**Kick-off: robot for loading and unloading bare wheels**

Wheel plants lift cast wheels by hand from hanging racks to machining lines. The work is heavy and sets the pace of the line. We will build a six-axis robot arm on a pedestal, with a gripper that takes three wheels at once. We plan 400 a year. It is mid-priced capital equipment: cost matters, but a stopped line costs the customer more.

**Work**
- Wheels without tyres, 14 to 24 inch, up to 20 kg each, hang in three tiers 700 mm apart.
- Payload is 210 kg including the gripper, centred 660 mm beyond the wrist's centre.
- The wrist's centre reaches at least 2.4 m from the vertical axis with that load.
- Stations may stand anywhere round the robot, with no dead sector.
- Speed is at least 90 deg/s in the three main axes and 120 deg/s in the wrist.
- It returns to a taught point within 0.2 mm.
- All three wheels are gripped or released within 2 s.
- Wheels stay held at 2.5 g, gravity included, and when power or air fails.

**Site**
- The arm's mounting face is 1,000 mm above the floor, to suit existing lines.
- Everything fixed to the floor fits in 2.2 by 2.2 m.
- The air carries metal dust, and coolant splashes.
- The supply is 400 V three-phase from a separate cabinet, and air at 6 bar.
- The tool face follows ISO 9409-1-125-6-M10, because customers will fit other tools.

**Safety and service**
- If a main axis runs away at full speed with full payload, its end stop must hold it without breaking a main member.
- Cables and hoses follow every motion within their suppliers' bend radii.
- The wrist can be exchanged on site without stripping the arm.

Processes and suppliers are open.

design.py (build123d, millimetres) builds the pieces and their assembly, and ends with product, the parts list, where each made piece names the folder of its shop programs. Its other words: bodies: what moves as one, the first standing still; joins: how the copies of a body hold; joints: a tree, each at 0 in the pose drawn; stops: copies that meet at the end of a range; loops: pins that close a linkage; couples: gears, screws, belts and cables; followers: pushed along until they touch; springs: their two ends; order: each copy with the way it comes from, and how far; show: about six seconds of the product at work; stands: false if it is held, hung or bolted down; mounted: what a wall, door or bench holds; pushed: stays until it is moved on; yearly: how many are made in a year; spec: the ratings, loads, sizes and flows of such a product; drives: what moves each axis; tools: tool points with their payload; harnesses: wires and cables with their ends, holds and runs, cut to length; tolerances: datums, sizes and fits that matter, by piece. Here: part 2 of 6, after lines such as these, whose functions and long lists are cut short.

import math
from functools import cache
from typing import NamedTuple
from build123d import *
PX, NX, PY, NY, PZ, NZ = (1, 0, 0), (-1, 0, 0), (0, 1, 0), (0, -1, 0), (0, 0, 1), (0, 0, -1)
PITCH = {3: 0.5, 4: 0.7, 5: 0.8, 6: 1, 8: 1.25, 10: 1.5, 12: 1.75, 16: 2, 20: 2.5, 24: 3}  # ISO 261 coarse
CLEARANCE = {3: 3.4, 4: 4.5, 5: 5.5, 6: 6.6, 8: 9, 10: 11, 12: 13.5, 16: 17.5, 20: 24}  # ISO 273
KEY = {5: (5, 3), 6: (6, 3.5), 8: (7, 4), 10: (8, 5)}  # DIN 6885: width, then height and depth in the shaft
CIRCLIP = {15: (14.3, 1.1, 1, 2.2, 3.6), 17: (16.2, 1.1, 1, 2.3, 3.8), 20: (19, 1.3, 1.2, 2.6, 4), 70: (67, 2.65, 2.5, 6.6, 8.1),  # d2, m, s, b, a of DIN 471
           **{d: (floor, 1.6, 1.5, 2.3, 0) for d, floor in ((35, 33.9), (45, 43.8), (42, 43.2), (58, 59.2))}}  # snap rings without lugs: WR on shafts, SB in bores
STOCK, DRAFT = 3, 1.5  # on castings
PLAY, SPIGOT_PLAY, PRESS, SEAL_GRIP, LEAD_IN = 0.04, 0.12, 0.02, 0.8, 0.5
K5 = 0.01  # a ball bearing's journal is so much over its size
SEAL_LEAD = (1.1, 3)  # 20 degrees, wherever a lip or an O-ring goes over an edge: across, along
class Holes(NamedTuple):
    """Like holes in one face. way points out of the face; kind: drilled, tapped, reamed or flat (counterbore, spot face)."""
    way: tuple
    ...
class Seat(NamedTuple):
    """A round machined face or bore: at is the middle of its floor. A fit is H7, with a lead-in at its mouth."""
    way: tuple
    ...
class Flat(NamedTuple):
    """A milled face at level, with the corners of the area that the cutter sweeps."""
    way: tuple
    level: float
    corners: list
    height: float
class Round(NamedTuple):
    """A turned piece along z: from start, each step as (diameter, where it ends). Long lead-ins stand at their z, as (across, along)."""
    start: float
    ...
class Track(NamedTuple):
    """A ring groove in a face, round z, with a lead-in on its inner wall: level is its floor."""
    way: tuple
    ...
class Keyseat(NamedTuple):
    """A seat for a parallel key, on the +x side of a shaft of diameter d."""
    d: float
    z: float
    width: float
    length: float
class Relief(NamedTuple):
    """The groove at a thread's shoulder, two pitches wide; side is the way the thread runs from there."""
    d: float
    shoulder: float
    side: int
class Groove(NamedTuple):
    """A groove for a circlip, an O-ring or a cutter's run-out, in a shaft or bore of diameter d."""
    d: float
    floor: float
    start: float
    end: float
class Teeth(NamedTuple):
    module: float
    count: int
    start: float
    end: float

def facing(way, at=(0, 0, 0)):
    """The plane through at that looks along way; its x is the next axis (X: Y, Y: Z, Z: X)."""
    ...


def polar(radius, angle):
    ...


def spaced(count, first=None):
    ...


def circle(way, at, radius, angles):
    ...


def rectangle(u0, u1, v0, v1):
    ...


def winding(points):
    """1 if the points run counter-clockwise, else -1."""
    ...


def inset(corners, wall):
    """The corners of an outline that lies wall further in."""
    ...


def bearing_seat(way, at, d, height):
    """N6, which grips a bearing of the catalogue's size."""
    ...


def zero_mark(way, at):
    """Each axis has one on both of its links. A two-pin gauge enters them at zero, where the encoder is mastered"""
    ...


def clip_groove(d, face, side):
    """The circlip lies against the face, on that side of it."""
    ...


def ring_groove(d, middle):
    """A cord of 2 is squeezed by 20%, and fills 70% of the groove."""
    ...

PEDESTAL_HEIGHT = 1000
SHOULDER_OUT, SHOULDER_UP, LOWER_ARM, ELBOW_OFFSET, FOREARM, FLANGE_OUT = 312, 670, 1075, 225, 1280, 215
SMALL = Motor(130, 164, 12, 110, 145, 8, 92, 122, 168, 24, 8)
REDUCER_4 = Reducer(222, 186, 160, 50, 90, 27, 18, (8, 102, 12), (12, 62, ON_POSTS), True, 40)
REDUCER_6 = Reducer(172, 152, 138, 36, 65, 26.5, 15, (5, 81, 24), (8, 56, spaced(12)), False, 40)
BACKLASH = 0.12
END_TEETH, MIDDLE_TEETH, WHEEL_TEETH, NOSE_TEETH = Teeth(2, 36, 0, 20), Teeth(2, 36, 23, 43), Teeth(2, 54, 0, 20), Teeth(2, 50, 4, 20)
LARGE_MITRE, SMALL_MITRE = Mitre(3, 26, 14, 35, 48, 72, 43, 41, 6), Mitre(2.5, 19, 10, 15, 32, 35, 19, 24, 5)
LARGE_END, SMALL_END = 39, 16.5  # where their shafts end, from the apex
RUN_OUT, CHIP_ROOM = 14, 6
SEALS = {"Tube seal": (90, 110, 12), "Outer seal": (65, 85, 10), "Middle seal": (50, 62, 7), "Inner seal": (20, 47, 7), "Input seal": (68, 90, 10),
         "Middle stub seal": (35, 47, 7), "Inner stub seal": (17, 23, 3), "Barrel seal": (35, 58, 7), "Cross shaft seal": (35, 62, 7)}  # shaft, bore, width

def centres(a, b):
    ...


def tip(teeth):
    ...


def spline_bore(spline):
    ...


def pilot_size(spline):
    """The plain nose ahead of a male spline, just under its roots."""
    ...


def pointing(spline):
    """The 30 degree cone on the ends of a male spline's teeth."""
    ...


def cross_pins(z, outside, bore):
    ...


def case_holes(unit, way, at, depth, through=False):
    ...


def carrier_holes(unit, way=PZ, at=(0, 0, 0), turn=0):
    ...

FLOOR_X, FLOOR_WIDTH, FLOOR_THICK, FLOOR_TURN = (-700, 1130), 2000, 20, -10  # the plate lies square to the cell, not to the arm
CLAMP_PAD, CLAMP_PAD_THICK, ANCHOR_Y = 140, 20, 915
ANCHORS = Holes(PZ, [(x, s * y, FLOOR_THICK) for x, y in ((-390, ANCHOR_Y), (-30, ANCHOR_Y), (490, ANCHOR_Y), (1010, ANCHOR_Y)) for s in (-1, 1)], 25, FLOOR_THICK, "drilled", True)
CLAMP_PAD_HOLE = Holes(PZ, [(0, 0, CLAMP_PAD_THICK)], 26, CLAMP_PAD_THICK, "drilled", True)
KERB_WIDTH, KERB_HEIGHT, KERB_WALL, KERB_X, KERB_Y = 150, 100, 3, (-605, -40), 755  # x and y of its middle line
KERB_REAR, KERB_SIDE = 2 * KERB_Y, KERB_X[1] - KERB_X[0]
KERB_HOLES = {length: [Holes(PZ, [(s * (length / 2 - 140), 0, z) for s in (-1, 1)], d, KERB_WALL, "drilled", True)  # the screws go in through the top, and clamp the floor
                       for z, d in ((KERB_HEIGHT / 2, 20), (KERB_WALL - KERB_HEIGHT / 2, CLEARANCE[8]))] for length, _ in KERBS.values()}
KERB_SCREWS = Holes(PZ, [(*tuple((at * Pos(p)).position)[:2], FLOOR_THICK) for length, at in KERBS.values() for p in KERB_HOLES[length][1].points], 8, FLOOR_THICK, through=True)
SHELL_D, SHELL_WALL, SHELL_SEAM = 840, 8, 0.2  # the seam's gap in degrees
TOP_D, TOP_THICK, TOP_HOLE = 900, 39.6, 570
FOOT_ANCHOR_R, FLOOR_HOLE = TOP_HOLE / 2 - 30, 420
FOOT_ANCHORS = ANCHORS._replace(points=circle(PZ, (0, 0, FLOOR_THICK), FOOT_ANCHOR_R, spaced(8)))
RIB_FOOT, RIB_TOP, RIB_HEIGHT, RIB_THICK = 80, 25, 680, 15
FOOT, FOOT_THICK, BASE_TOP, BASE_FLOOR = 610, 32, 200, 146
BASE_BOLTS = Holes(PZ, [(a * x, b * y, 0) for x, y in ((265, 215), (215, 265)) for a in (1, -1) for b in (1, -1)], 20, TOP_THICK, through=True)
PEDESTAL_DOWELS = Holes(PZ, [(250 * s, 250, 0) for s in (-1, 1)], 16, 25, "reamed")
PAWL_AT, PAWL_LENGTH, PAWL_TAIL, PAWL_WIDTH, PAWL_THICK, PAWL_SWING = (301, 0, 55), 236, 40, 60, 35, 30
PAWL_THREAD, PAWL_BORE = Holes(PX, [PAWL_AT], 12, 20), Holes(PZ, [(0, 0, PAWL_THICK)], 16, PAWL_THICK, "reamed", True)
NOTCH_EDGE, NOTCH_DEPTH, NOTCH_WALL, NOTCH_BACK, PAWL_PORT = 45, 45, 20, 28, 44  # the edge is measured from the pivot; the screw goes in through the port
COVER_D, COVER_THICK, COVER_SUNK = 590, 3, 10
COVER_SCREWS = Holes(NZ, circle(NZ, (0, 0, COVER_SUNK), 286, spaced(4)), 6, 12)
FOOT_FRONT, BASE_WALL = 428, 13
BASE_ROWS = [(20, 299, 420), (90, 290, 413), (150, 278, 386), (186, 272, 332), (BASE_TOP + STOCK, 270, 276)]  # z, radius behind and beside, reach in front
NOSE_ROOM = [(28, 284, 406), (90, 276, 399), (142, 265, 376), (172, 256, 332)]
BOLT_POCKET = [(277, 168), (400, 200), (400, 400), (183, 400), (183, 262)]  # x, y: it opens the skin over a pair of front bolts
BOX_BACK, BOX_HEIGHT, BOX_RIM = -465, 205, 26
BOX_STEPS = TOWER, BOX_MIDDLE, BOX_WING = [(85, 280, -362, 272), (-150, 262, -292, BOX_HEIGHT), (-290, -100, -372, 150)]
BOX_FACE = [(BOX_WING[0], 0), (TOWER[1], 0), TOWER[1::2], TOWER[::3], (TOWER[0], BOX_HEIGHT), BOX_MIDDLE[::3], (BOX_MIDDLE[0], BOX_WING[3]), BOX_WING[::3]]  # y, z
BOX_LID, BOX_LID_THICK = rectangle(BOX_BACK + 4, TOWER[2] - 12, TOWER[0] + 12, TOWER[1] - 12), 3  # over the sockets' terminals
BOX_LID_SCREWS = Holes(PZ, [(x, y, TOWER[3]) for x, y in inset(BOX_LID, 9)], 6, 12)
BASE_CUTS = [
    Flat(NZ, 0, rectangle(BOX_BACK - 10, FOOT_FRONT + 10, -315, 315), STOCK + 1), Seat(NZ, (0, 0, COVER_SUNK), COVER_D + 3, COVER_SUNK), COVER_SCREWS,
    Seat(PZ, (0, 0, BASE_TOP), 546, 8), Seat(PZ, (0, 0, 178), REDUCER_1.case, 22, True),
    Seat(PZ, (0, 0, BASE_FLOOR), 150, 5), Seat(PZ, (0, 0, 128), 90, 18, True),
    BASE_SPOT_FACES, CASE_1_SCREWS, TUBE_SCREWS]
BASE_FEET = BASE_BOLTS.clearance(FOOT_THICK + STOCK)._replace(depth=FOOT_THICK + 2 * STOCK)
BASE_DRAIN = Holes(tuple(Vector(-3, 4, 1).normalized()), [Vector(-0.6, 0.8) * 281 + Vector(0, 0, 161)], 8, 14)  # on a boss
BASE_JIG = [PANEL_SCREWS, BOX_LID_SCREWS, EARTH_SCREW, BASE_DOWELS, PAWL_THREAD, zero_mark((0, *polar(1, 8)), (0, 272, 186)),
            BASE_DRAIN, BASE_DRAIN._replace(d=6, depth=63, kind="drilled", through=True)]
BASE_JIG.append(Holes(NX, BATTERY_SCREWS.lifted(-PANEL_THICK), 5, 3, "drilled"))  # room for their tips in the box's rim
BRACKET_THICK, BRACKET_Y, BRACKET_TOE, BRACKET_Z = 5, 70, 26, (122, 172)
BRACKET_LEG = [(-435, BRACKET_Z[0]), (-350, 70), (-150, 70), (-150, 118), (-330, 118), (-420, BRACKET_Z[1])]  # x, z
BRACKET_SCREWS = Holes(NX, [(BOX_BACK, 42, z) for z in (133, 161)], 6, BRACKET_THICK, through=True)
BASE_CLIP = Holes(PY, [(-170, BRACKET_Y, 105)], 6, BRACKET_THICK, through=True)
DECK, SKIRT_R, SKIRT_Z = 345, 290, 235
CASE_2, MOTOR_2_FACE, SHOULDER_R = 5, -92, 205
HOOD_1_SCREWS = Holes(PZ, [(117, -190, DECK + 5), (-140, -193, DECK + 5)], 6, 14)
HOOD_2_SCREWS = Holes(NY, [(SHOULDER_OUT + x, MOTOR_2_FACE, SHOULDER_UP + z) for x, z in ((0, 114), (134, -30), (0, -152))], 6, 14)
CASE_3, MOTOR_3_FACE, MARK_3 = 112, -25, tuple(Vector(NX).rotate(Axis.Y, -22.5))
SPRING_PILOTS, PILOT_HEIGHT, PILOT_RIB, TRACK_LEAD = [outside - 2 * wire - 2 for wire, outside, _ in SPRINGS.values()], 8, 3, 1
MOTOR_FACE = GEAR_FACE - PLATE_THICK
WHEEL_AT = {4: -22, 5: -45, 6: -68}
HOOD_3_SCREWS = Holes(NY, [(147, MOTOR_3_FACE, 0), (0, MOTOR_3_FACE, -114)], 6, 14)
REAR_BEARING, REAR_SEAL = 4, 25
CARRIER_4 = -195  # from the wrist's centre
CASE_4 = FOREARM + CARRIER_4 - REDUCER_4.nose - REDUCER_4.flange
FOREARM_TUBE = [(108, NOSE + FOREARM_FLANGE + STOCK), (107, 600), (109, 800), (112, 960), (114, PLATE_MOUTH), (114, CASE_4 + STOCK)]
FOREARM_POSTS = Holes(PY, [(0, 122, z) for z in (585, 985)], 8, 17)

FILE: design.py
FOREARM_MARK = zero_mark(PY, (0, FOREARM_TUBE[-1][0], CASE_4 - 12))
RAIL_WIDTH, RAIL_THICK, RAIL_SPAN = 30, 4, FOREARM_POSTS.points[1][2] - FOREARM_POSTS.points[0][2]
WRIST_PINION_LENGTH = 66
END_PINION = Round(0, [(tip(END_TEETH), 20), (40, WRIST_PINION_LENGTH)], [(SMALL.shaft, WRIST_PINION_LENGTH)])
MIDDLE_PINION = Round(0, [(40, 23), (tip(MIDDLE_TEETH), 43), (40, WRIST_PINION_LENGTH)], [(SMALL.shaft, WRIST_PINION_LENGTH)])

# ---------------------------------------------------------------- the wrist's three drive shafts
# Each is located at the elbow, by a ball bearing with a seal beside it, and slides in a greased spline at the wrist, which takes up tolerances and warmth.
# They need no support between: the inner one whirls at 3300 rpm and the tubes at over 6000, and none runs above 2690.
# Each male spline has a plain pilot and pointed teeth, each socket a 30 degree funnel wider than those teeth. They enter one after the other, 32, 25 and 18
# from home, each found by turning its gear at the elbow, and all before the rear bearing meets its seat at 13.
SPLINES = {4: Teeth(1, 52, 938, 970), 5: Teeth(1, 32, 934, 959), 6: Teeth(0.8, 19, 888, 906)}
SPLINE_PILOT, FUNNELS = 6, {4: (5.8, 10), 5: (3, 5), 6: (3.5, 6)}
MOUTHS = {4: SPLINES[4].start - FUNNELS[4][1], **{n: SPLINES[n].end + FUNNELS[n][1] for n in (5, 6)}}
# Until then a bronze ring on the end of the middle and of the inner shaft holds it within 0.5 of the centre of the tube round it; at work the rings run clear.
STEADY_WIDTH, STEADY_SEATS = 16, {5: 39, 6: 24}
STEADIES = {n: Round(start, [(seat + 5, start + STEADY_WIDTH)], [(seat - 3 * PRESS, start + STEADY_WIDTH)]) for n, seat in STEADY_SEATS.items() for start in [SPLINES[n].start + 4]}
MIDDLE_BEARING, INNER_BEARING = -3, -33
WHEEL_RIMS = {n: WHEEL_TEETH._replace(start=at, end=at + WHEEL_TEETH.end) for n, at in WHEEL_AT.items()}
WHEELS = {n: Round(WHEEL_AT[n], [(tip(WHEEL_TEETH), WHEEL_RIMS[n].end), *hub], inside) for n, hub, inside in (
    (4, [(78, REAR_BEARING), (70 + K5, REAR_SEAL - 2), (65, 56)], [(62, -14.5), (58 - PRESS, MIDDLE_BEARING + 7), (54 - PRESS, 56)]),
    (5, [(50, MIDDLE_BEARING), (45 + K5, 17)], [(47, -37.5), (42 - PRESS, INNER_BEARING + 12), (37 - PRESS, 17)]),
    (6, [], [(24, -65), (15 - PRESS, WHEEL_RIMS[6].end)]))}
WHEEL_GROOVES = {4: [clip_groove(70, REAR_BEARING + 13, 1), clip_groove(58, MIDDLE_BEARING, -1)],
                 5: [clip_groove(45, MIDDLE_BEARING + 7, 1), clip_groove(42, INNER_BEARING, -1)]}
OUTER_SHAFT = Round(22, [(54, WHEELS[4].inside[-1][1]), (55, SPLINES[4].start - RUN_OUT), (tip(SPLINES[4]), SPLINES[4].end), (pilot_size(SPLINES[4]), SPLINES[4].end + SPLINE_PILOT)],
                    [(45, SPLINES[4].end + SPLINE_PILOT)], {SPLINES[4].end: pointing(SPLINES[4])})
MIDDLE_SHAFT = Round(-15, [(37, WHEELS[5].inside[-1][1]), (40, STEADIES[5].start), (STEADY_SEATS[5], MOUTHS[5])],
                     [(30, SPLINES[5].start - CHIP_ROOM), (spline_bore(SPLINES[5]), MOUTHS[5])], funnels={MOUTHS[5]: FUNNELS[5]})
INNER_SHAFT = Round(WHEEL_AT[6], [(15, WHEEL_RIMS[6].end), (20 + K5, INNER_BEARING + 12), (25, STEADIES[6].start), (STEADY_SEATS[6], MOUTHS[6])],
                    [(0, SPLINES[6].start - SPLINE_PILOT - 4), (spline_bore(SPLINES[6]), MOUTHS[6])], funnels={MOUTHS[6]: FUNNELS[6]})
PINNED_AT, PIN_LENGTH = {4: 48, 5: 11}, {4: 10, 5: 8}  # the tubes are pressed into their gears' hubs, and pinned
SPRING_PIN = (2.4, 4 + PRESS)  # ISO 8752, as fitted: bore, outside
HUB_PINS = {n: cross_pins(z, WHEELS[n].outside[-1][0], WHEELS[n].inside[-1][0]) for n, z in PINNED_AT.items()}
TUBE_PINS = {n: cross_pins(PINNED_AT[n], tube.outside[0][0], tube.inside[0][0]) for n, tube in ((4, OUTER_SHAFT), (5, MIDDLE_SHAFT))}
INNER_KEYS, INNER_GROOVES = [Keyseat(15, -57, 5, 12)], [clip_groove(15, WHEELS[6].inside[0][1], -1), clip_groove(20, INNER_BEARING, -1)]

# the two stubs that carry the mitre gears are built up on the bench, and go into the wrist body through its port; shims set mesh and end play
STUB_SPLINES = {n: SPLINES[n]._replace(start=SPLINES[n].start - FOREARM, end=SPLINES[n].end - FOREARM) for n in (5, 6)}
NECK_BEARINGS, SHIM = (-LARGE_MITRE.back - 10, -170), 0.5
STUB_BACK, STUB_LAND = STUB_SPLINES[5].start - SPLINE_PILOT, STUB_SPLINES[5].end + RUN_OUT
MIDDLE_STUB = Round(STUB_BACK, [(pilot_size(SPLINES[5]), STUB_SPLINES[5].start), (tip(SPLINES[5]), STUB_LAND), (35 + K5, NECK_BEARINGS[1] + 10), (40, NECK_BEARINGS[0]),
                                (35 + K5, -LARGE_END)],
                    [(23 - PRESS, STUB_BACK + 17), (21, -LARGE_END - 12.5), (23 - PRESS, -LARGE_END)], {STUB_SPLINES[5].start: pointing(SPLINES[5])})
INNER_STUB = Round(STUB_SPLINES[6].start - SPLINE_PILOT,
                   [(pilot_size(SPLINES[6]), STUB_SPLINES[6].start), (tip(SPLINES[6]), STUB_SPLINES[6].end + RUN_OUT), (17, -SMALL_MITRE.back), (15, -SMALL_END)],
                   cones={STUB_SPLINES[6].start: pointing(SPLINES[6])})
STUB_SEAL_AT = SPLINES[4].end + SPLINE_PILOT + 4
STUB_KEYS = {5: [Keyseat(35, -61.5, 6, 18)], 6: [Keyseat(15, -27, 5, 12)]}
STUB_GROOVES = {5: [clip_groove(35, -LARGE_MITRE.recess, 1), clip_groove(35, NECK_BEARINGS[1], -1)],
                6: [clip_groove(15, -SMALL_MITRE.recess, 1), clip_groove(17, STUB_BACK - 2.3, -1)]}

# ---------------------------------------------------------------- wrist
BARREL_R, BARREL_HALF, NOSE_FACE = 84, 60, 135
NECK_NEAR, NECK_FAR, NECK_GAP = 44, 58, 3  # the neck's flanks, toward reducer 5 and away from it; its gap to the ring
NECK_ROWS = [(-176, 84, 84, 70, 60), (-140, 64, 64, 43, 32), *[(x, NECK_NEAR, NECK_FAR, 33, 22) for x in (-112, -60)]]  # x, near side, far side, half height, edge radius
RING_R, RING_FACE, RING_THICK, RING_EDGE = 113, -BARREL_HALF - REDUCER_4.nose, 22, 12
# The ring's rear is thin, and passes over the barrel at assembly. Its front is deep, and sweeps up into a saddle that wraps the barrel
RING_RAMP, RAMP_BLEND, ARM_TOP = (-15, 35), 60, -10  # x of the ramp's ends, their radius; y where the arm is lost in the gear case
SADDLE_R, SADDLE_END, SADDLE_FLANK, SADDLE_BLEND = 110, 66, (49, 27), 25  # a flank's angle, and its distance from axis 5
BACK_PLATE, GEAR_FLOOR, NOSE_JOINT, NOSE_HALF, SIDE = 88, 99, 119, 74, centres(NOSE_TEETH, NOSE_TEETH)
FLANGE_THICK, FLANGE_GRIP = 16.5, 8
CARRIER_6 = FLANGE_OUT - FLANGE_THICK
BACK_6 = CARRIER_6 - REDUCER_6.length
CASE_6 = CARRIER_6 - REDUCER_6.nose - REDUCER_6.flange
CARRIER_5_TURN, PORT_FACE, PORT_D = 90, 68, 95  # so turned, the screws miss the port
CARRIER_4_SCREWS = carrier_holes(REDUCER_4, PX, (CARRIER_4, 0, 0))._replace(way=NX, depth=21)
CARRIER_5_SCREWS = carrier_holes(REDUCER_4, PY, (0, -BARREL_HALF, 0), CARRIER_5_TURN)._replace(way=NY, depth=21)
CASE_5_SCREWS = case_holes(REDUCER_4, NY, (0, RING_FACE, 0), 15)
CASE_6_SCREWS = case_holes(REDUCER_6, PX, (CASE_6, 0, 0), 12)
CARRIER_6_SCREWS = carrier_holes(REDUCER_6, PZ, (0, 0, CARRIER_6))
LID_FACE, MITRE_BEARING, NOSE_BEARING = 142, 43.5, NOSE_JOINT + 2
LID_SCREWS = Holes(PY, circle(PY, (0, LID_FACE, 0), 45, spaced(4)), 6, 12)
NOSE_SCREWS, NOSE_GRIP = Holes(PX, [(NOSE_JOINT, y, s * z) for y, z in ((-73, 62), (74, 61), (142, 46)) for s in (-1, 1)], 8, 13), 14
NOSE_DOWELS = Holes(PX, [(NOSE_JOINT, 50, -62), (NOSE_JOINT, -70, 38)], 8, 11, "reamed")  # they hold the nose gears' centres
# Gear case and nose meet on an egg-shaped joint round both nose gears: half its outline in y and z. Behind it the case falls away, clear of the neck at full tilt.
NOSE_EDGE = [(170, 0), (164, 34), (143, 62), (80, 77), (0, 88), (-48, 85), (-82, 72), (-89, 34), (-89, 0)]
EDGE_STEPS = [sum(map(math.dist, NOSE_EDGE[:k], NOSE_EDGE[1:])) for k in range(len(NOSE_EDGE))]
CASE_ROWS = [(BACK_PLATE, 0.86, 0.71), (91, 0.94, 0.78), (98, 0.975, 0.86), (109, 0.995, 0.94), (NOSE_JOINT + STOCK, 1, 1)]  # x, shares of the outline's width and height
BELL_ROWS = [(NOSE_JOINT - STOCK, 88, 1), (127, 87.6, 0.955), (138, 87.3, 0.8), (146, 87, 0.42), (153, 86.7, 0.12), (CASE_6 + STOCK, 86.4, 0)]  # x, radius, share of the egg's bulge
LOBE = [(55, BARREL_HALF + 3), (64, 104), (57, LID_FACE + STOCK)]  # radius, y: an arc round the cross shaft
LOBE_ROWS = [(-6, 67, 140, -57, 57), (35, 65, 141, -60, 60), (70, 64, 147, -59, 59), (106, 62, 156, -60, 60)]  # x, y, y, z, z
SIDE_BEARING, KEEPER_SUNK = 79, 7
KEEPER_SCREWS = Holes(PX, [(GEAR_FLOOR - KEEPER_SUNK, SIDE, z) for z in (-33.5, 33.5)], 6, 12)  # their washers take the mitre gear's thrust, 350 N
NOSE_DRAIN = Holes(PX, [(NOSE_FACE, 112, 0)], 8, NOSE_FACE - NOSE_JOINT, through=True)
TORQUE_THREAD = Holes(PX, [(146, 146, 0)], 10, 18)  # for the swivel's torque pin
# Along axis 5 the seats widen toward the lid: bearing 55, barrel seal 58, the tilt housing's shoulder 59.5, its seal 62, the lid 70.
# So each seal goes in by itself, over the bare end of the cross shaft, and a sleeve drives it onto its shoulder.
BARREL_SEAL_AT, CROSS_SEAL_AT, SEAL_PASSAGE = 53, 65, 59.5
# Grease crosses each room: the mitre gears' from the top of the barrel to its underside, through ports that are sunk clear of the tilt housing;
# reducer 5 from the cap to that same outlet; reducer 4 from the forearm to the wrist body; reducer 6 from the nose to the tool flange.
PORT_SUNK, FLANGE_WAY = 15, CARRIER_6 + 5.5
MITRE_INLET, MITRE_OUTLET = (Holes((0, 0, s), [(0, -12 * s, s * (BARREL_R - PORT_SUNK))], 8, 21, through=True) for s in (1, -1))
MITRE_PORTS = [cut for port in (MITRE_INLET, MITRE_OUTLET) for cut in (Seat(port.way, port.points[0], 24, PORT_SUNK + 1), port)]
WRIST_OUTLET = Holes(PY, [(-186, 92, 0)], 8, 12)
NOSE_INLET, FLANGE_OUTLET = Holes(NY, [(143, -88.1, 0)], 8, 13.2, through=True, above=0.5), Holes((*polar(1, 240), 0), [(*polar(80, 240), FLANGE_WAY)], 8, 11)
WRIST_WAYS, FLANGE_WAYS = ([port, port._replace(d=5, depth=depth, kind="drilled")] for port, depth in ((WRIST_OUTLET, 50), (FLANGE_OUTLET, 36)))
WRIST_BODY_CUTS = [
    Seat(NX, (CARRIER_4 - 4, 0, 0), 196, 6), Seat(NX, (CARRIER_4, 0, 0), REDUCER_4.carrier, 4, True), CARRIER_4_SCREWS,
    Seat(NY, (0, -BARREL_HALF - 4, 0), 176, 6), Seat(NY, (0, -BARREL_HALF, 0), REDUCER_4.carrier, 4, True), CARRIER_5_SCREWS,
    Seat(PY, (0, BARREL_SEAL_AT, 0), SEALS["Barrel seal"][1], BARREL_HALF - BARREL_SEAL_AT, True), bearing_seat(PY, (0, 43, 0), 55, BARREL_SEAL_AT - 43),
    *MITRE_PORTS, bearing_seat(NX, (NECK_BEARINGS[1] + 10 + SHIM, 0, 0), 55, 12.5),
    Seat(PX, (PORT_FACE, 0, 0), PORT_D + 6, 17), Seat(PX, (PORT_FACE - 11, 0, 0), PORT_D, 11, True), bearing_seat(PX, (NECK_BEARINGS[0] - SHIM, 0, 0), 55, 12.5)]
WRIST_BODY_MARKS = [zero_mark(PZ, (-186, 0, 92)), zero_mark(PZ, (0, 40, BARREL_R))]
TILT_MARK, NOSE_MARK, FLANGE_MARK = zero_mark(PZ, (0, 100, 63.5)), zero_mark(PZ, (146, 0, 86.7))._replace(depth=5), zero_mark(PY, (0, 80, FLANGE_OUT - 10))
TILT_CUTS = [
    Seat(NY, (0, RING_FACE, 0), 294, 6), Seat(NY, (0, RING_FACE + RING_THICK + 1, 0), REDUCER_4.case, RING_THICK + 1, True), CASE_5_SCREWS,
    Seat(PY, (0, LID_FACE, 0), 124, 6), Seat(PY, (0, LID_FACE - 14, 0), 70, 14, True), LID_SCREWS,
    Seat(PY, (0, CROSS_SEAL_AT, 0), SEALS["Cross shaft seal"][1], 7, True), Seat(PY, (0, CROSS_SEAL_AT - 3, 0), SEAL_PASSAGE, 3),
    Flat(PX, NOSE_JOINT, rectangle(-100, 180, -100, 100), STOCK + 1), NOSE_SCREWS, NOSE_DOWELS,
    bearing_seat(PX, (SIDE_BEARING, SIDE, 0), 55, GEAR_FLOOR - SIDE_BEARING), bearing_seat(PX, (18, SIDE, 0), 52, SIDE_BEARING - 18),
    *[Seat(PX, p, 19, KEEPER_SUNK) for p in KEEPER_SCREWS.points], KEEPER_SCREWS]
NOSE_CUTS = [*[Flat(NX, NOSE_JOINT, rectangle(*half, -100, 100), STOCK + 1) for half in ((35, 180), (-95, 50))], NOSE_SCREWS.counterbore(NOSE_GRIP, 2, 22),
             NOSE_SCREWS.clearance(NOSE_GRIP), Seat(PX, NOSE_DRAIN.points[0], 26, 22),
             NOSE_DOWELS._replace(way=NX), Seat(PX, (CASE_6, 0, 0), 190, 6), Seat(PX, (BACK_6, 0, 0), REDUCER_6.case, CASE_6 - BACK_6, True),
             bearing_seat(PX, (NOSE_BEARING, 0, 0), 42, BACK_6 - NOSE_BEARING), Seat(PX, (NOSE_JOINT - 1, 0, 0), 37, 3), CASE_6_SCREWS]
NOSE_GROOVE = clip_groove(42, NOSE_BEARING + 9, 1)
NOSE_UNDERCUT = Holes(NX, [(NOSE_GROOVE.start, 0, 0)], NOSE_GROOVE.floor, CIRCLIP[42][1], "flat")
CROSS_SHAFT = Round(SMALL_END, [(15, 35), (30 + K5, MITRE_BEARING + 9), (35, 75), (15 + K5, 144)], cones={75: SEAL_LEAD})
CROSS_KEYS = [Keyseat(15, 27, 5, 12), Keyseat(15, SIDE + 27, 5, 12)]
CROSS_GROOVES = [clip_groove(15, apex + SMALL_MITRE.recess, -1) for apex in (0, SIDE)]
NOSE_GEAR = Round(0, [(30, NOSE_TEETH.start), (tip(NOSE_TEETH), NOSE_TEETH.end)], [(20 - PRESS, 17), (30, NOSE_TEETH.end)])
NOSE_GEAR_AT = NOSE_BEARING - NOSE_TEETH.start - NOSE_TEETH.end
SIDE_SHAFT = Round(SMALL_END, [(15, 35), (25 + K5, 55), (34, SIDE_BEARING), (30 + K5, NOSE_GEAR_AT), (20, NOSE_GEAR_AT + NOSE_TEETH.end)])
SIDE_KEYS = [Keyseat(15, 27, 5, 12), Keyseat(20, NOSE_GEAR_AT + 8.5, 5, 12)]
SIDE_GROOVES = [CROSS_GROOVES[0], clip_groove(20, NOSE_GEAR_AT + NOSE_GEAR.inside[0][1], 1)]
INPUT_GROOVES = {5: clip_groove(35, BARREL_HALF - LARGE_MITRE.recess, 1), 6: clip_groove(20, NOSE_BEARING - NOSE_GEAR.inside[0][1] - CARRIER_6, -1)}
WRIST_LID = Round(135, [(70 - PLAY, LID_FACE), (108, 152), (70, 158)], [(32 - PRESS, 144), (24, 147), (0, 158)])
LID_GROOVE, LID_PORT = ring_groove(70, 138.5), Holes(PZ, [(0, 0, 158)], 8, 11, through=True)
LID_HOLES = Holes(PZ, [(p.Z, p.X, p.Y) for p in LID_SCREWS.points], LID_SCREWS.d, 0).clearance(10)
WRIST_CAP = Round(105, [(222, 144), (186, 161), (132, 165)], [(REDUCER_4.case, 139), (172, 152), (32 - PRESS, 161), (26, 162), (0, 165)], {161: (4, 4), 165: (2, 2)})
WRIST_CAP_HOLES = case_holes(REDUCER_4, PZ, (0, 0, WRIST_CAP.start), 0).clearance(39)
CAP_NIPPLE = Holes(PZ, [(-48, 0, 165)], 8, 13, through=True)
TOOL_FLANGE = Round(CARRIER_6 - 5, [(160, FLANGE_OUT)], [(REDUCER_6.carrier, CARRIER_6), (92, FLANGE_WAY), (0, FLANGE_OUT - 8), (80, FLANGE_OUT)])  # ISO 9409-1-125-6-M10
TOOL_SCREWS = Holes(PZ, circle(PZ, (0, 0, FLANGE_OUT), 62.5, spaced(6)), 10, FLANGE_THICK, through=True)
TOOL_DOWEL, DIAMOND_HEAD, DIAMOND_LAND = Holes(PZ, [(62.5, 0, FLANGE_OUT)], 10, 11, "reamed"), 13, 2.5
FLANGE_HOLES = [CARRIER_6_SCREWS.clearance(FLANGE_THICK), Holes(PZ, CARRIER_6_SCREWS.lifted(FLANGE_THICK), 14, FLANGE_THICK - FLANGE_GRIP, "flat"), TOOL_SCREWS, TOOL_DOWEL]

# ---------------------------------------------------------------- gripper
FRAME_AT, FRAME_THICK, FRAME_WIDTH, FRAME_HEIGHT = 285, 20, 350, 1160
WINDOW, WINDOW_AT, ADAPTER_FLOOR = (180, 290), 350, 19
WAIST = [(200, 170), (132, 90)]
ADAPTER_D, SWIVEL_D, SWIVEL_SPLIT = 186, 260, 258
ADAPTER = Round(FLANGE_OUT - 6, [(80 - PLAY, FLANGE_OUT), (ADAPTER_D - PLAY, FRAME_AT)], [(50, FLANGE_OUT + ADAPTER_FLOOR), (146, FRAME_AT)])
# Round the adapter sits a swivel, which passes air and signals through axis 6. Its rotor is screwed to the gripper's plate; a pin on the wrist's nose holds its stator.
SWIVEL_SLEEVE, SWIVEL_BACK, SWIVEL_CONE = 204, FLANGE_OUT + 4, 16  # the cone clears the forearm at full tilt
SWIVEL_SCREWS = Holes(PZ, circle(PZ, (0, 0, FRAME_AT), 116, (60, 120, 240, 300)), 6, 12)
TORQUE_PIN, TORQUE_RELIEF = Round(-15, [(10, 0), (24, 84), (16, 110)]), Relief(10, 0, -1)
TORQUE_BAR = Holes(PY, [(0, 12, 40)], 6, 24, "drilled", True)  # for the bar that tightens it
STATOR_BLOCK, STATOR_BLOCK_Z = rectangle(-178, -112, -12, 42), (222, 252)
STATOR_PORTS, ROTOR_PORTS = [(x, -12, 237) for x in (-143, -165)], [(x, -148, 271.5) for x in (-13, 13)]  # air, signals
TAIL_THICK, TAIL = 4, [(-178, 42), (-136, 42), (-120, -192), (-150, -192)]  # the conduit's end is clipped to a tail on the stator
TAIL_SCREWS = Holes(NZ, [(-156, y, STATOR_BLOCK_Z[0]) for y in (0, 30)], 6, 10)
TAIL_CLIP = Holes(PZ, [(-133, -178, STATOR_BLOCK_Z[0])], 6, TAIL_THICK, through=True)
FRAME_SCREWS = Holes(PZ, circle(PZ, (0, 0, FRAME_AT), 83, [a + b for a in (90, 270) for b in (-40, 0, 40)]), 10, 24)
PROFILE, PROFILE_SLOT, UPRIGHT_LENGTH, UPRIGHT_Y = 80, (10, 6, 20, 10), 1480, 135  # the slot's mouth and lip, its room's width and depth
UPRIGHT_BACK = FRAME_AT + FRAME_THICK
UPRIGHT_SCREWS = Holes(NZ, [(y, z, UPRIGHT_BACK) for y in (-UPRIGHT_Y, UPRIGHT_Y) for z in (-520, -170, 170, 520)], 8, 0)
ADAPTER_HOLES = [TOOL_SCREWS.clearance(ADAPTER_FLOOR), Holes(PZ, TOOL_DOWEL.lifted(ADAPTER_FLOOR), 10, ADAPTER_FLOOR, "reamed", True), FRAME_SCREWS]
TIERS, SPACER = (-700, 0, 700), (30, 76, 129)
BEAM_AT, BEAM_LENGTH, BEAM_HEIGHT, BEAM_THICK = UPRIGHT_BACK + PROFILE + SPACER[2], 1100, 100, 15
BEAM_FACE = BEAM_AT + BEAM_THICK
SPACER_HOLES = (-25, 25)
# Each cylinder has a guide block on the beam's end. Its barrel and guide rods stand out beyond it, in an open frame.
CYLINDER, CYLINDER_BORE, CYLINDER_AT, STROKE, SLIDE_PLATE = (300, 130, 64), 40, 440, 200, 14  # length, width, height; its front from the beam's middle
GUIDE_BLOCK, BARREL_WIDTH, BARREL_BACK, GUIDE_ROD_D = 110, 48, 8, 20
CYLINDER_HOLES = [(u, v) for u in (12, 98) for v in (-30, 30)]
CYLINDER_PORTS, GUIDE_RODS = [(30, 0, 0), (250, 0, BARREL_BACK)], (-47, 47)
GUIDE_FRAME, GUIDE_BAR, GUIDE_BEND = (20, 345), (5, 50), 15  # its ends from the cylinder's front; the bar's thickness and width; the bends' inner radius
GUIDE_FRAME_SCREWS = [Holes((0, s, 0), [(u, s * CYLINDER[1] / 2, CYLINDER[2] / 2 + w) for u, w in ((35, -15), (80, 15))], 6, 8) for s in (-1, 1)]
# A jaw is a spoked ring that hangs under the beam, behind the wheel's rim.
JAW_BACK, JAW_THICK, JAW_WEB, JAW_TOP = CYLINDER_AT - SLIDE_PLATE - 2, 20, 30, 44
JAW_CENTRE, JAW_RING, JAW_HUB, JAW_SPOKE, JAW_BOSS = (-98, -160), (104, 124), 22, 16, 18
JAW_HANGER = [(0, JAW_TOP, 4), (-JAW_WEB, JAW_TOP, 8), (-JAW_WEB, -30, 6), (-70, -50), (0, -104)]
# Rims of 14 to 24 inches. At 2.5 g a 19 inch wheel of 20 kg spreads a jaw with 545 N in its plane, or 70 N along its axis, against the cylinder's 750.
ROLLER_CIRCLE, ROLLER_ANGLE = 118, 77
JAW_SCREWS = Holes(NX, [(0, v, 0) for v in (-18, 18)], 8, SLIDE_PLATE)
ROLLER_HOLES = Holes(PZ, circle(PZ, (*JAW_CENTRE, JAW_THICK / 2), ROLLER_CIRCLE, (-ROLLER_ANGLE, ROLLER_ANGLE)), 12, JAW_THICK, through=True)
# the two jaws of a beam are geared together by racks and a pinion, so that the wheel stays in the middle
JAW_TEETH = Teeth(2, 20, 0, 15.6)
JAW_PINION, RACK_LINE = Round(0, [(tip(JAW_TEETH), JAW_TEETH.end)], [(12.1, JAW_TEETH.end)]), JAW_TEETH.module * JAW_TEETH.count / 2
RACK_ENDS, RACK_BACK, RACK_THICK, RACK_GAPS = (-16, JAW_BACK - 2), 34, 10, range(-2, 36)
RACK_SPACER = 9  # so far each rack passes under the opposite jaw
RACK_SCREWS = Holes(PZ, [(JAW_BACK - u, 28, 0) for u in (8, 22)], 6, RACK_THICK, through=True)
JAW_HOLES = [ROLLER_HOLES, JAW_SCREWS.clearance(JAW_WEB),  # the opposite jaw is turned over, so the rack's holes stand on both sides
             RACK_SCREWS._replace(points=[(u - JAW_BACK, s * v, -JAW_THICK / 2) for u, v, _ in RACK_SCREWS.points for s in (-1, 1)]).clearance(JAW_THICK)]
PINION_AXLE, AXLE_WASHER = Holes(PZ, [(0, 0, 0)], 10, BEAM_THICK, through=True), 2
RACK_GUIDES = Holes(PZ, [(0, s * (RACK_BACK + 4.15), 0) for s in (-1, 1)], 6, BEAM_THICK, through=True)  # shoulder screws, whose heads hold the racks down
ROLLER_BORE, ROLLER_LENGTH = 16.2, 49.6
ROLLER_GROOVE = [(35, 23), (21, 26.8), (21, 39.8), (35, 43.6)]  # the rim's flange lies 14 deep between flanks of 15 degrees

ROLLER = [(15, 0), (15, 12), (35, 17), *ROLLER_GROOVE, (35, 48.6), (34.5, ROLLER_LENGTH)]
# The sensor's foot lies in the T-slot over the cylinder's bore, and reads the piston's magnet over the stroke: open, on a rim of the right size, or empty.
SENSOR, SENSOR_SLOT, SLOT_PLAY = (14, 240, 11), (5.4, 1.2, 6.8, 4.2), 0.2  # the slot's mouth and lip, its room's width, its whole depth
SENSOR_AT = Plane((CYLINDER_AT + 130, 0, CYLINDER[2]), NY, PZ)
SENSOR_SCREWS = Holes(PZ, [(0, v, SENSOR[2]) for v in (-110, 110)], 3, SENSOR[2] + SENSOR_SLOT[3] - SLOT_PLAY, through=True)  # their tips bear on the slot's floor
VALVE, VALVE_HOLES = (70, 60, 32), [(-25, -22), (25, 22)]
JUNCTION, JUNCTION_Z, JUNCTION_HOLES = (90, 70, 40), 175, [(-35, 0), (35, 0)]
JUNCTION_SCREWS = Holes(PZ, [(u, JUNCTION_Z + v, UPRIGHT_BACK) for u, v in JUNCTION_HOLES], 5, 13)
FRAME_HOLES = [FRAME_SCREWS.clearance(FRAME_THICK), SWIVEL_SCREWS.clearance(FRAME_THICK), UPRIGHT_SCREWS.clearance(FRAME_THICK).from_behind(), JUNCTION_SCREWS]
SPACER_BORES = [Holes(way, [(0, v, z) for v in SPACER_HOLES], CLEARANCE[8], SPACER[2] / 2, "drilled", True) for way, z in ((PZ, 0), (NZ, -SPACER[2]))]
BEAM_SCREWS = Holes(PZ, [(s * UPRIGHT_Y, v, -BEAM_THICK) for s in (-1, 1) for v in SPACER_HOLES], 8, 0)
CYLINDER_SCREWS = Holes(PZ, [(s * (CYLINDER_AT + u), v, 0) for s in (1, -1) for u, v in CYLINDER_HOLES], 6, BEAM_THICK, through=True)
VALVE_SCREWS = Holes(NZ, [(u, -v, -BEAM_THICK) for u, v in VALVE_HOLES], 5, BEAM_THICK, through=True)
BEAM_GRIP = 6
BEAM_COUNTERBORES = BEAM_SCREWS.counterbore(BEAM_GRIP, BEAM_THICK - BEAM_GRIP)  # the racks pass over the heads
HOSE_TIES, SENSOR_TIE = [(255, -34), (285, 34)], (370, 34)
BEAM_HOLES = [BEAM_SCREWS.clearance(BEAM_THICK), CYLINDER_SCREWS, VALVE_SCREWS, PINION_AXLE, RACK_GUIDES,
              Holes(PZ, [(s * u, v + dv, 0) for s in (1, -1) for u, v in (*HOSE_TIES, SENSOR_TIE) for dv in (-7, 7)], 8, BEAM_THICK, "drilled", True),
              Holes(PZ, [(s * (CYLINDER_AT + CYLINDER_PORTS[0][0]), 0, 0) for s in (1, -1)], 16, BEAM_THICK, "drilled", True)]

# ---------------------------------------------------------------- motor hoods
HOOD_WALL, HOOD_TAB, HOOD_EDGE, HOOD_DRAFT, HOOD_WASHER = 3.5, 4, 8, 1, 1.6
SHUT_OFF = 3.2  # degrees, wherever the mould's halves close on each other
HOOD_1 = [(-190, -50), (104, -50), (104, -254), (-78, -254), (-104, -228), (-104, -180), (-190, -180)]  # x, y
HOOD_2 = [(-180, -138), (-180, 5), (-85, 100), (80, 100), (120, 55), (120, -138)]  # x, z from axis 2
HOOD_3 = [(-135, 0), (-78, 98), (78, 98), (135, 0), (78, -100), (-78, -100)]  # x, z
HOOD_4 = [(147, 190), (147, 335), (25, 425), (-100, 410), (-250, 260), (-230, -50), (20, -5), (90, 10)]  # y, z
HOOD_DEPTH = {1: 280, 2: 260, 3: 260, 4: 182}
HOODS = {1: (PZ, DECK + 5, HOOD_1, [p[:2] for p in HOOD_1_SCREWS.points]),
         2: (NY, MOTOR_2_FACE, HOOD_2, [(x - SHOULDER_OUT, z - SHOULDER_UP) for x, _, z in HOOD_2_SCREWS.points]),
         3: (NY, MOTOR_3_FACE, HOOD_3, [(x, z) for x, _, z in HOOD_3_SCREWS.points]),
         4: (NX, MOTOR_FACE, HOOD_4, [])}  # the way it comes off, its rim, its outline, its tabs
# The first notch of each hood takes the cables. The others let air rise past the motors: gaps at the rim, and wide vents toward the machine
HOOD_NOTCHES = {1: [(NY, -46, (-177, -104), 245, 14), (NY, -46, (-92, 90), 245, 14), (PY, -258, (-66, 88), 10, 14), (PX, -194, (-166, -64), 10, 14), (NX, 108, (-160, -66), 245, 14)],
                2: [(PZ, -142, (-166, -28), 225, 14), (PZ, -142, (28, 104), 225, 14), (NX, 124, (-122, -56), 225, 14), (NX, 124, (-4, 48), 225, 14),
                    (NZ, 104, (-76, -22), 12, 14), (NZ, 104, (22, 72), 12, 14)],
                3: [(NX, -100, (-58, 31), 207, 45), (PX, 88, (22, 70), 225, 45), (PX, 88, (-70, -22), 225, 45), (PZ, -104, (22, 68), 225, 14), (PZ, -104, (-68, -22), 225, 14)],
                4: [(PZ, -55, (-175, -30), 150, 55), (NY, 152, (215, 322), 150, 16), (NZ, 424, (32, 112), 160, 74)]}  # the last lets the tool's conduit out
HOOD_1_HOLES = Holes((0, *polar(1, 180 - HOOD_DRAFT)), [(17, -254, 371), (75, -251, 558)], 8, 6, "drilled", True)
HOOD_POST = Round(-12, [(8, 0), (14, HOOD_DEPTH[4] - HOOD_WALL)])
CLIP_POST_HEIGHT, POST_RELIEF = 24, Relief(8, 0, -1)
CLIP_POST = Round(-15, [(8, 0), (16, CLIP_POST_HEIGHT)])
HOOD_POST_THREAD, CLIP_POST_THREAD = (Holes(PZ, [(0, 0, post.outside[-1][1])], 6, 13) for post in (HOOD_POST, CLIP_POST))


# ================================================================ features
def place(way, level, u, v):
    """The point at level on the axis of way; u and v are the other two of x, y, z in turn."""
    return Vector((level, u, v) if way[0] else (u, level, v) if way[1] else (u, v, level))


def outline(way, level, corners, radius=0):
    """A corner's third number is a radius of its own."""
    plane = facing(way, place(way, level, 0, 0))
    points = [plane.to_local_coords(place(way, level, *c[:2])) for c in corners]
    with BuildSketch(plane) as sketch:
        Polygon(*points[::winding(points)], align=None)
        if radius:
            fillet(sketch.vertices(), radius)
        for at, corner in zip(points, corners):
            if corner[2:]:
                fillet(sketch.vertices().sort_by_distance(at)[0], corner[2])
    return sketch.sketch


def oval(plane, u0, u1, v0, v1):
    """A casting's section, with round ends."""
    sides = u1 - u0, v1 - v0
    with BuildSketch(plane) as sketch:
        with Locations(((u0 + u1) / 2, (v0 + v1) / 2)):
            SlotOverall(max(sides), min(sides), rotation=90 * (sides[1] > sides[0]))
    return sketch.sketch


def skin(sections):
    with BuildPart() as part:
        loft(sections)
    return part.part


def faired(rows):
    """Twice as many sections, which cut the corners between these."""
    between = [[a + share * (b - a) for a, b in zip(*pair)] for pair in zip(rows, rows[1:]) for share in (0.25, 0.75)]
    return [rows[0], *between[1:-1], rows[-1]]


def limb(way, rows):
    """A smooth body through oval sections: each row is a level along way, and the section's four sides."""
    return skin([oval(facing(way, Vector(way) * level), *sides) for level, *sides in rows])


def slab(way, level, corners, height, radius=0, draft=0, edge=0):
    """An outline raised along way, with its far edge rounded."""
    with BuildPart() as part:
        extrude(outline(way, level, corners, radius), height, taper=draft)
        if edge:
            fillet(part.faces().sort_by(Axis((0, 0, 0), way))[-1].edges(), edge)
    return part.part


def spun(profile, way=PZ, at=(0, 0, 0), radius=0):
    """A profile of (radius, height) revolved about way."""
    with BuildPart() as part:
        with BuildSketch(Plane.XZ) as sketch:
            Polygon(*profile, align=None)
            if radius:
                fillet([v for v in sketch.vertices() if v.X > 0], radius)
        revolve(axis=Axis.Z)
    return facing(way, at) * part.part


def rod(way, at, d, height, draft=0):
    return spun([(0, 0), (d / 2, 0), (d / 2 - height * math.tan(math.radians(draft)), height), (0, height)], way, at)


def ring(bore, outside, start, end):
    return spun(rectangle(bore / 2, outside / 2, start, end))


def sector(way, level, radii, angles, height):
    """Part of a ring about the y axis, with draft; the angles run from +z toward +x."""
    (inner, outer), lean = radii, height * math.tan(math.radians(DRAFT))
    with BuildPart() as part:
        add(spun([(inner, 0), (outer, 0), (outer - lean, height), (inner + lean, height)], way, (0, level, 0), 2))
        add(slab(way, level, [(0, 0), *[polar(2 * outer, a)[::-1] for a in angles]], height, draft=DRAFT), mode=Mode.INTERSECT)
    return part.part


def cut(*solids):
    if solids:
        add(list(solids), mode=Mode.SUBTRACT)


def section(way, level, low, high, y0, y1, parting, radius):
    """A link's section from low to high and y0 to y1, with round edges and draft to both sides of the parting."""
    a, b = (abs(y - parting) * math.tan(math.radians(DRAFT)) for y in (y0, y1))
    corners = [(low, parting), (low + a, y0), (high - a, y0), (high, parting), (high - b, y1), (low + b, y1)]
    with BuildSketch(facing(way, Vector(way) * level)) as sketch:
        Polygon(*[c[::-1] if way == PX else c for c in corners], align=None)
        fillet([v for v in sketch.vertices() if abs((v.X if way == PX else v.Y) - parting) > 1], radius)
    return sketch.sketch


def hole_profile(holes):
    r, depth = holes.d / 2, holes.depth
    if holes.through or holes.kind == "flat":
        return rectangle(0, r, -depth, holes.above)
    core, past, point = {"tapped": (r - PITCH.get(holes.d, 0) / 2, 2 * PITCH.get(holes.d, 0), 20), "reamed": (r - 0.1, 1, 31), "drilled": (r, 0, 31)}[holes.kind]
    return [(0, holes.above), (r, holes.above), (r, -depth), (core, -depth), (core, -depth - past), (0, -depth - past - core * math.tan(math.radians(point)))]


def swept(f):
    """What the tool takes away at a feature."""
    if isinstance(f, Holes):
        hole = spun(hole_profile(f))
        return [facing(f.way, p) * hole for p in f.points]
    if isinstance(f, Flat):
        return [slab(f.way, f.level, f.corners, f.height, 10)]
    if isinstance(f, Groove):
        return [ring(f.floor, f.d + 1, f.start, f.end) if f.floor < f.d else ring(0, f.floor, f.start, f.end)]
    if isinstance(f, Relief):
        return [ring(f.d - 1.6 * PITCH[f.d], f.d + 1, *sorted((f.shoulder, f.shoulder + 2 * f.side * PITCH[f.d])))]
    r, h = f.d / 2, f.height
    if isinstance(f, Track):
        return [spun([(f.bore / 2, 0), (r, 0), (r, h), (f.bore / 2 - TRACK_LEAD, h), (f.bore / 2, h - TRACK_LEAD)], f.way, (0, 0, f.level))]
    mouth = [(r, h - LEAD_IN), (r + LEAD_IN, h)] if f.fit else [(r, h)]
    return [spun([(0, 0), (r, 0), *mouth, (0, h)], f.way, f.at)]


def machine(*features):
    cut(*[solid for f in features for solid in swept(f)])


def stepped(start, steps, inside=False, leads={}):
    """The line of a turned outside or bore, with a chamfer on every edge that stands out."""
    beyond, way = (1000, -1) if inside else (0, 1)
    radii, line, z = [beyond, *[d / 2 for d, _ in steps], beyond], [], start
    for before, r, after, (_, end) in zip(radii, radii[1:], radii[2:], steps):
        (a, b), (c, e) = (leads.get(edge, (LEAD_IN, LEAD_IN)) for edge in (z, end))
        line += [(r - way * a, z), (r, z + b)] if r and way * (r - before) > 2 * LEAD_IN else [(r, z)]
        line += [(r, end - e), (r - way * c, end)] if r and way * (r - after) > 2 * LEAD_IN else [(r, end)]
        z = end
    return line


def turned(piece):
    inside = piece.inside or [(0, piece.outside[-1][1])]
    return spun(stepped(piece.start, piece.outside, False, piece.cones) + stepped(piece.start, inside, True, piece.funnels)[::-1])


def flank(module, count, backlash, addendum):
    """Points of an involute flank from root to tip, as (radius, degrees from the tooth's middle)."""
    pitch, pressure = module * count / 2, math.radians(20)
    base, root, top = pitch * math.cos(pressure), pitch - 1.25 * module, pitch + addendum * module

    def half(r):
        roll = math.acos(min(base / r, 1))
        return math.degrees((math.pi * module / 2 - backlash) / (2 * pitch) + math.tan(pressure) - pressure - math.tan(roll) + roll)

    low = max(base, root)
    return [(r, half(r)) for r in [root] * (root < base) + [low, (low + top) / 2, top]]


def cut_teeth(teeth):
    """Spur teeth of 20 degrees, one of them on +x."""
    side, step = flank(teeth.module, teeth.count, BACKLASH, 1.15), 360 / teeth.count
    near, far = [polar(r, h) for r, h in side], [polar(r, step - h) for r, h in side]
    with BuildPart() as gap:
        with BuildSketch(Plane.XY.offset(teeth.start)):
            with BuildLine():
                ThreePointArc(*near[-3:])
                ThreePointArc(*far[-3:])
                Polyline(*near[-3::-1], *far[:-2])
                Line(near[-1], far[-1])
            make_face()
        extrude(amount=teeth.end - teeth.start)
    cut(*[Rot(0, 0, a) * gap.part for a in spaced(teeth.count, 0)])


def keyway_top(d, width):
    return d / 2 + KEY[width][0] - KEY[width][1] + 0.3


def cut_keyway(d, width, start, end):
    cut(slab(PZ, start, rectangle(0, keyway_top(d, width), -width / 2, width / 2), end - start))


def key_floor(seat):
    return Plane((seat.d / 2 - KEY[seat.width][1], 0, seat.z), x_dir=PZ, z_dir=PX)


def key_shape(seat):
    with BuildPart() as key:
        with BuildSketch(key_floor(seat)):
            SlotOverall(seat.length, seat.width)
        extrude(amount=KEY[seat.width][0])
    return key.part


# ================================================================ pedestal
def make_floor_plate():
    with BuildPart() as plate:
        add(slab(PZ, 0, rectangle(*FLOOR_X, -FLOOR_WIDTH / 2, FLOOR_WIDTH / 2), FLOOR_THICK, 20))
        machine(ANCHORS, FOOT_ANCHORS, KERB_SCREWS, Seat(PZ, (0, 0, 0), FLOOR_HOLE, FLOOR_THICK))
    return plate.part


def make_clamp_pad():
    with BuildPart() as pad:
        with BuildSketch():
            RectangleRounded(CLAMP_PAD, CLAMP_PAD, 8)
        extrude(amount=CLAMP_PAD_THICK)
        machine(CLAMP_PAD_HOLE)
    return pad.part


def make_kerb(length, mitres):
    """Along x, its outer side toward +y; an end is mitred (1) or square (0)."""
    half = KERB_WIDTH / 2
    with BuildPart() as kerb:
        add(slab(PZ, -KERB_HEIGHT / 2, [(s * (length / 2 + mitre * y), y) for s, mitre in zip((-1, 1), mitres) for y in (-s * half, s * half)], KERB_HEIGHT))
        Box(2 * length, KERB_WIDTH - 2 * KERB_WALL, KERB_HEIGHT - 2 * KERB_WALL, mode=Mode.SUBTRACT)
        machine(*KERB_HOLES[length])
    return kerb.part


def make_rear_kerb():
    return make_kerb(KERB_REAR, (1, 1))


def make_left_kerb():
    return make_kerb(KERB_SIDE, (1, 0))


def make_right_kerb():
    return make_kerb(KERB_SIDE, (0, 1))


def make_pedestal_shell():
    with BuildPart() as shell:
        with BuildSketch(Plane.XZ):
            Polygon(*rectangle(SHELL_D / 2 - SHELL_WALL, SHELL_D / 2, 0, PEDESTAL_HEIGHT - TOP_THICK - FLOOR_THICK), align=None)
        revolve(axis=Axis.Z, revolution_arc=360 - SHELL_SEAM)
    return shell.part


def make_pedestal_top():
    with BuildPart() as top:
        add(ring(TOP_HOLE, TOP_D, -TOP_THICK, 0))
        machine(BASE_BOLTS, PEDESTAL_DOWELS)
    return top.part


def make_pedestal_rib():
    with BuildPart() as rib:
        add(slab(PZ, -RIB_THICK / 2, [(0, 0), (RIB_FOOT, 0), (RIB_TOP, RIB_HEIGHT), (0, RIB_HEIGHT)], RIB_THICK))
    return rib.part


# ================================================================ base
def egg(z, radius, front):
    with BuildSketch(Plane.XY.offset(z)) as sketch:
        with BuildLine():
            CenterArc((0, 0), radius, 90, 180)
            add(Edge.make_ellipse(front, radius, start_angle=-90, end_angle=90))
        make_face()
    return sketch.sketch


def bolt_pockets(wall=0):
    return [slab(PZ, FOOT_THICK + STOCK - 2 * wall, inset([(x, s * y) for x, y in BOLT_POCKET], -wall), BASE_TOP, 26 + wall, -3) for s in (-1, 1)]


def base_outside():
    with BuildPart() as body:
        with BuildSketch(Plane.XY.offset(-STOCK)) as foot:
            Polygon(*rectangle(-FOOT / 2, FOOT, -FOOT / 2, FOOT / 2), align=None)
            fillet(foot.vertices(), 70)
            Circle(FOOT_FRONT, mode=Mode.INTERSECT)
            fillet([v for v in foot.vertices() if v.X > 0 and abs(v.Y) > 1], 120)
        extrude(amount=FOOT_THICK + 2 * STOCK, taper=DRAFT)
        fillet(body.faces().sort_by(Axis.Z)[-1].edges(), 4)
        add(skin([egg(*row) for row in BASE_ROWS]))
        cut(*bolt_pockets())
        for y0, y1, front, height in (*BOX_STEPS, (-142, 168, -215, 147)):
            add(slab(PZ, -STOCK, rectangle(BOX_BACK - 25, front, y0, y1), height + STOCK, 16, DRAFT, 4))
        add(slab(PZ, 0, rectangle(-125, 125, -298, 298), 165, 24, 2, 10))  # transport pads
        add(rod(BASE_DRAIN.way, BASE_DRAIN.lifted(-12)[0], 34, 12, 25))
        cut(slab(NX, BOX_BACK, rectangle(-300, 300, -10, 300), 40))
    return body.part


def pawl_notch():
    """Waisted at the pivot; it flares above the edge that the pawl bends over."""
    swing = math.radians(PAWL_SWING)
    wall = [(PAWL_WIDTH / 2 / math.cos(swing) + abs(v) * math.tan(swing), v) for v in (-PAWL_AT[2] - 2 * STOCK, 0, NOTCH_EDGE)]
    wall += [(wall[-1][0] + 150, NOTCH_EDGE + rise) for rise in (82, 120)]
    return [(s * u, PAWL_AT[2] + v) for s in (1, -1) for u, v in wall[::s]]


def base_room():
    with BuildPart() as room:
        add(skin([egg(*row) for row in NOSE_ROOM]))
        cut(*bolt_pockets(BASE_WALL), rod(PZ, (0, 0, 130), 524, 60, -8), slab(PZ, 0, rectangle(-300, 110, -300, 300), BASE_TOP))
        cut(slab(PX, PAWL_AT[0] - NOTCH_BACK, inset(pawl_notch(), -NOTCH_WALL), NOTCH_BACK + NOTCH_DEPTH + BASE_WALL), rod(PX, PAWL_AT, PAWL_PORT + 2 * BASE_WALL, 130))
        add(spun([(0, -20), (276, -20), (274, 40), (257, 130), (0, 130)], radius=8))
        add(slab(PX, BOX_BACK - 20, inset(BOX_FACE, BOX_RIM), 50, 8))
        for y0, y1, front, height in (*BOX_STEPS, (-142, 168, -170, 142)):
            add(slab(PZ, 16, inset(rectangle(BOX_BACK + 8, front, y0, y1), BASE_WALL), height - 16 - (BASE_WALL if height < TOWER[3] else 20), 12, DRAFT))
        add(slab(PZ, TOWER[3] - 30, inset(BOX_LID, 20), 40, 8))
        add(rod(PZ, (0, 0, 120), 90 - 2 * STOCK, 40))
        add(spun([(0, 149), (70, 149), (74, 143), (218, 143), (225, 150), (227, 215), (0, 215)]))
        for way in (PY, NY):
            add(slab(way, 285 * way[1], rectangle(-85, 85, 60, 125), 30, 10))
        add([slab(PX, PAWL_AT[0], pawl_notch(), NOTCH_DEPTH), rod(PX, PAWL_AT, PAWL_PORT, 140)])
    return room.part


def make_box_lid():
    with BuildPart() as lid:
        add(slab(PZ, TOWER[3], BOX_LID, BOX_LID_THICK, 5))
        machine(BOX_LID_SCREWS.clearance(BOX_LID_THICK))
    return lid.part


def make_base():
    with BuildPart() as base:
        add(base_outside())
        cut(base_room())
        machine(BASE_FEET, *BASE_CUTS, *BASE_JIG)
    return base.part


def make_base_cover():
    with BuildPart() as cover:
        add(rod(NZ, (0, 0, COVER_SUNK), COVER_D, COVER_THICK))
        machine(COVER_SCREWS.clearance(COVER_THICK))
    return cover.part


def make_stop_pawl():
    with BuildPart() as pawl:
        add(slab(PZ, 0, rectangle(-PAWL_WIDTH / 2, PAWL_WIDTH / 2, -PAWL_TAIL, PAWL_LENGTH), PAWL_THICK, 5))
        machine(PAWL_BORE)
    return pawl.part


def make_trunk_bracket():
    t, (low, high) = BRACKET_THICK, BRACKET_Z
    with BuildPart() as bracket:
        with BuildSketch(Plane.XY.offset(low)) as foot:
            Polygon((BOX_BACK, BRACKET_TOE), (BOX_BACK + t, BRACKET_TOE), (BOX_BACK + t, BRACKET_Y - t), (BOX_BACK + 3 * t, BRACKET_Y - t),
                    (BOX_BACK + 3 * t, BRACKET_Y), (BOX_BACK, BRACKET_Y), align=None)
            for k in (0, 1):
                fillet(foot.vertices().sort_by_distance((BOX_BACK + k * t, BRACKET_Y - k * t))[0], (2 - k) * t)
        extrude(amount=high - low)
        add(slab(NY, BRACKET_Y, [(BOX_BACK + 2 * t, low), *BRACKET_LEG, (BOX_BACK + 2 * t, high)], t))
        machine(BRACKET_SCREWS, BASE_CLIP)
    return bracket.part
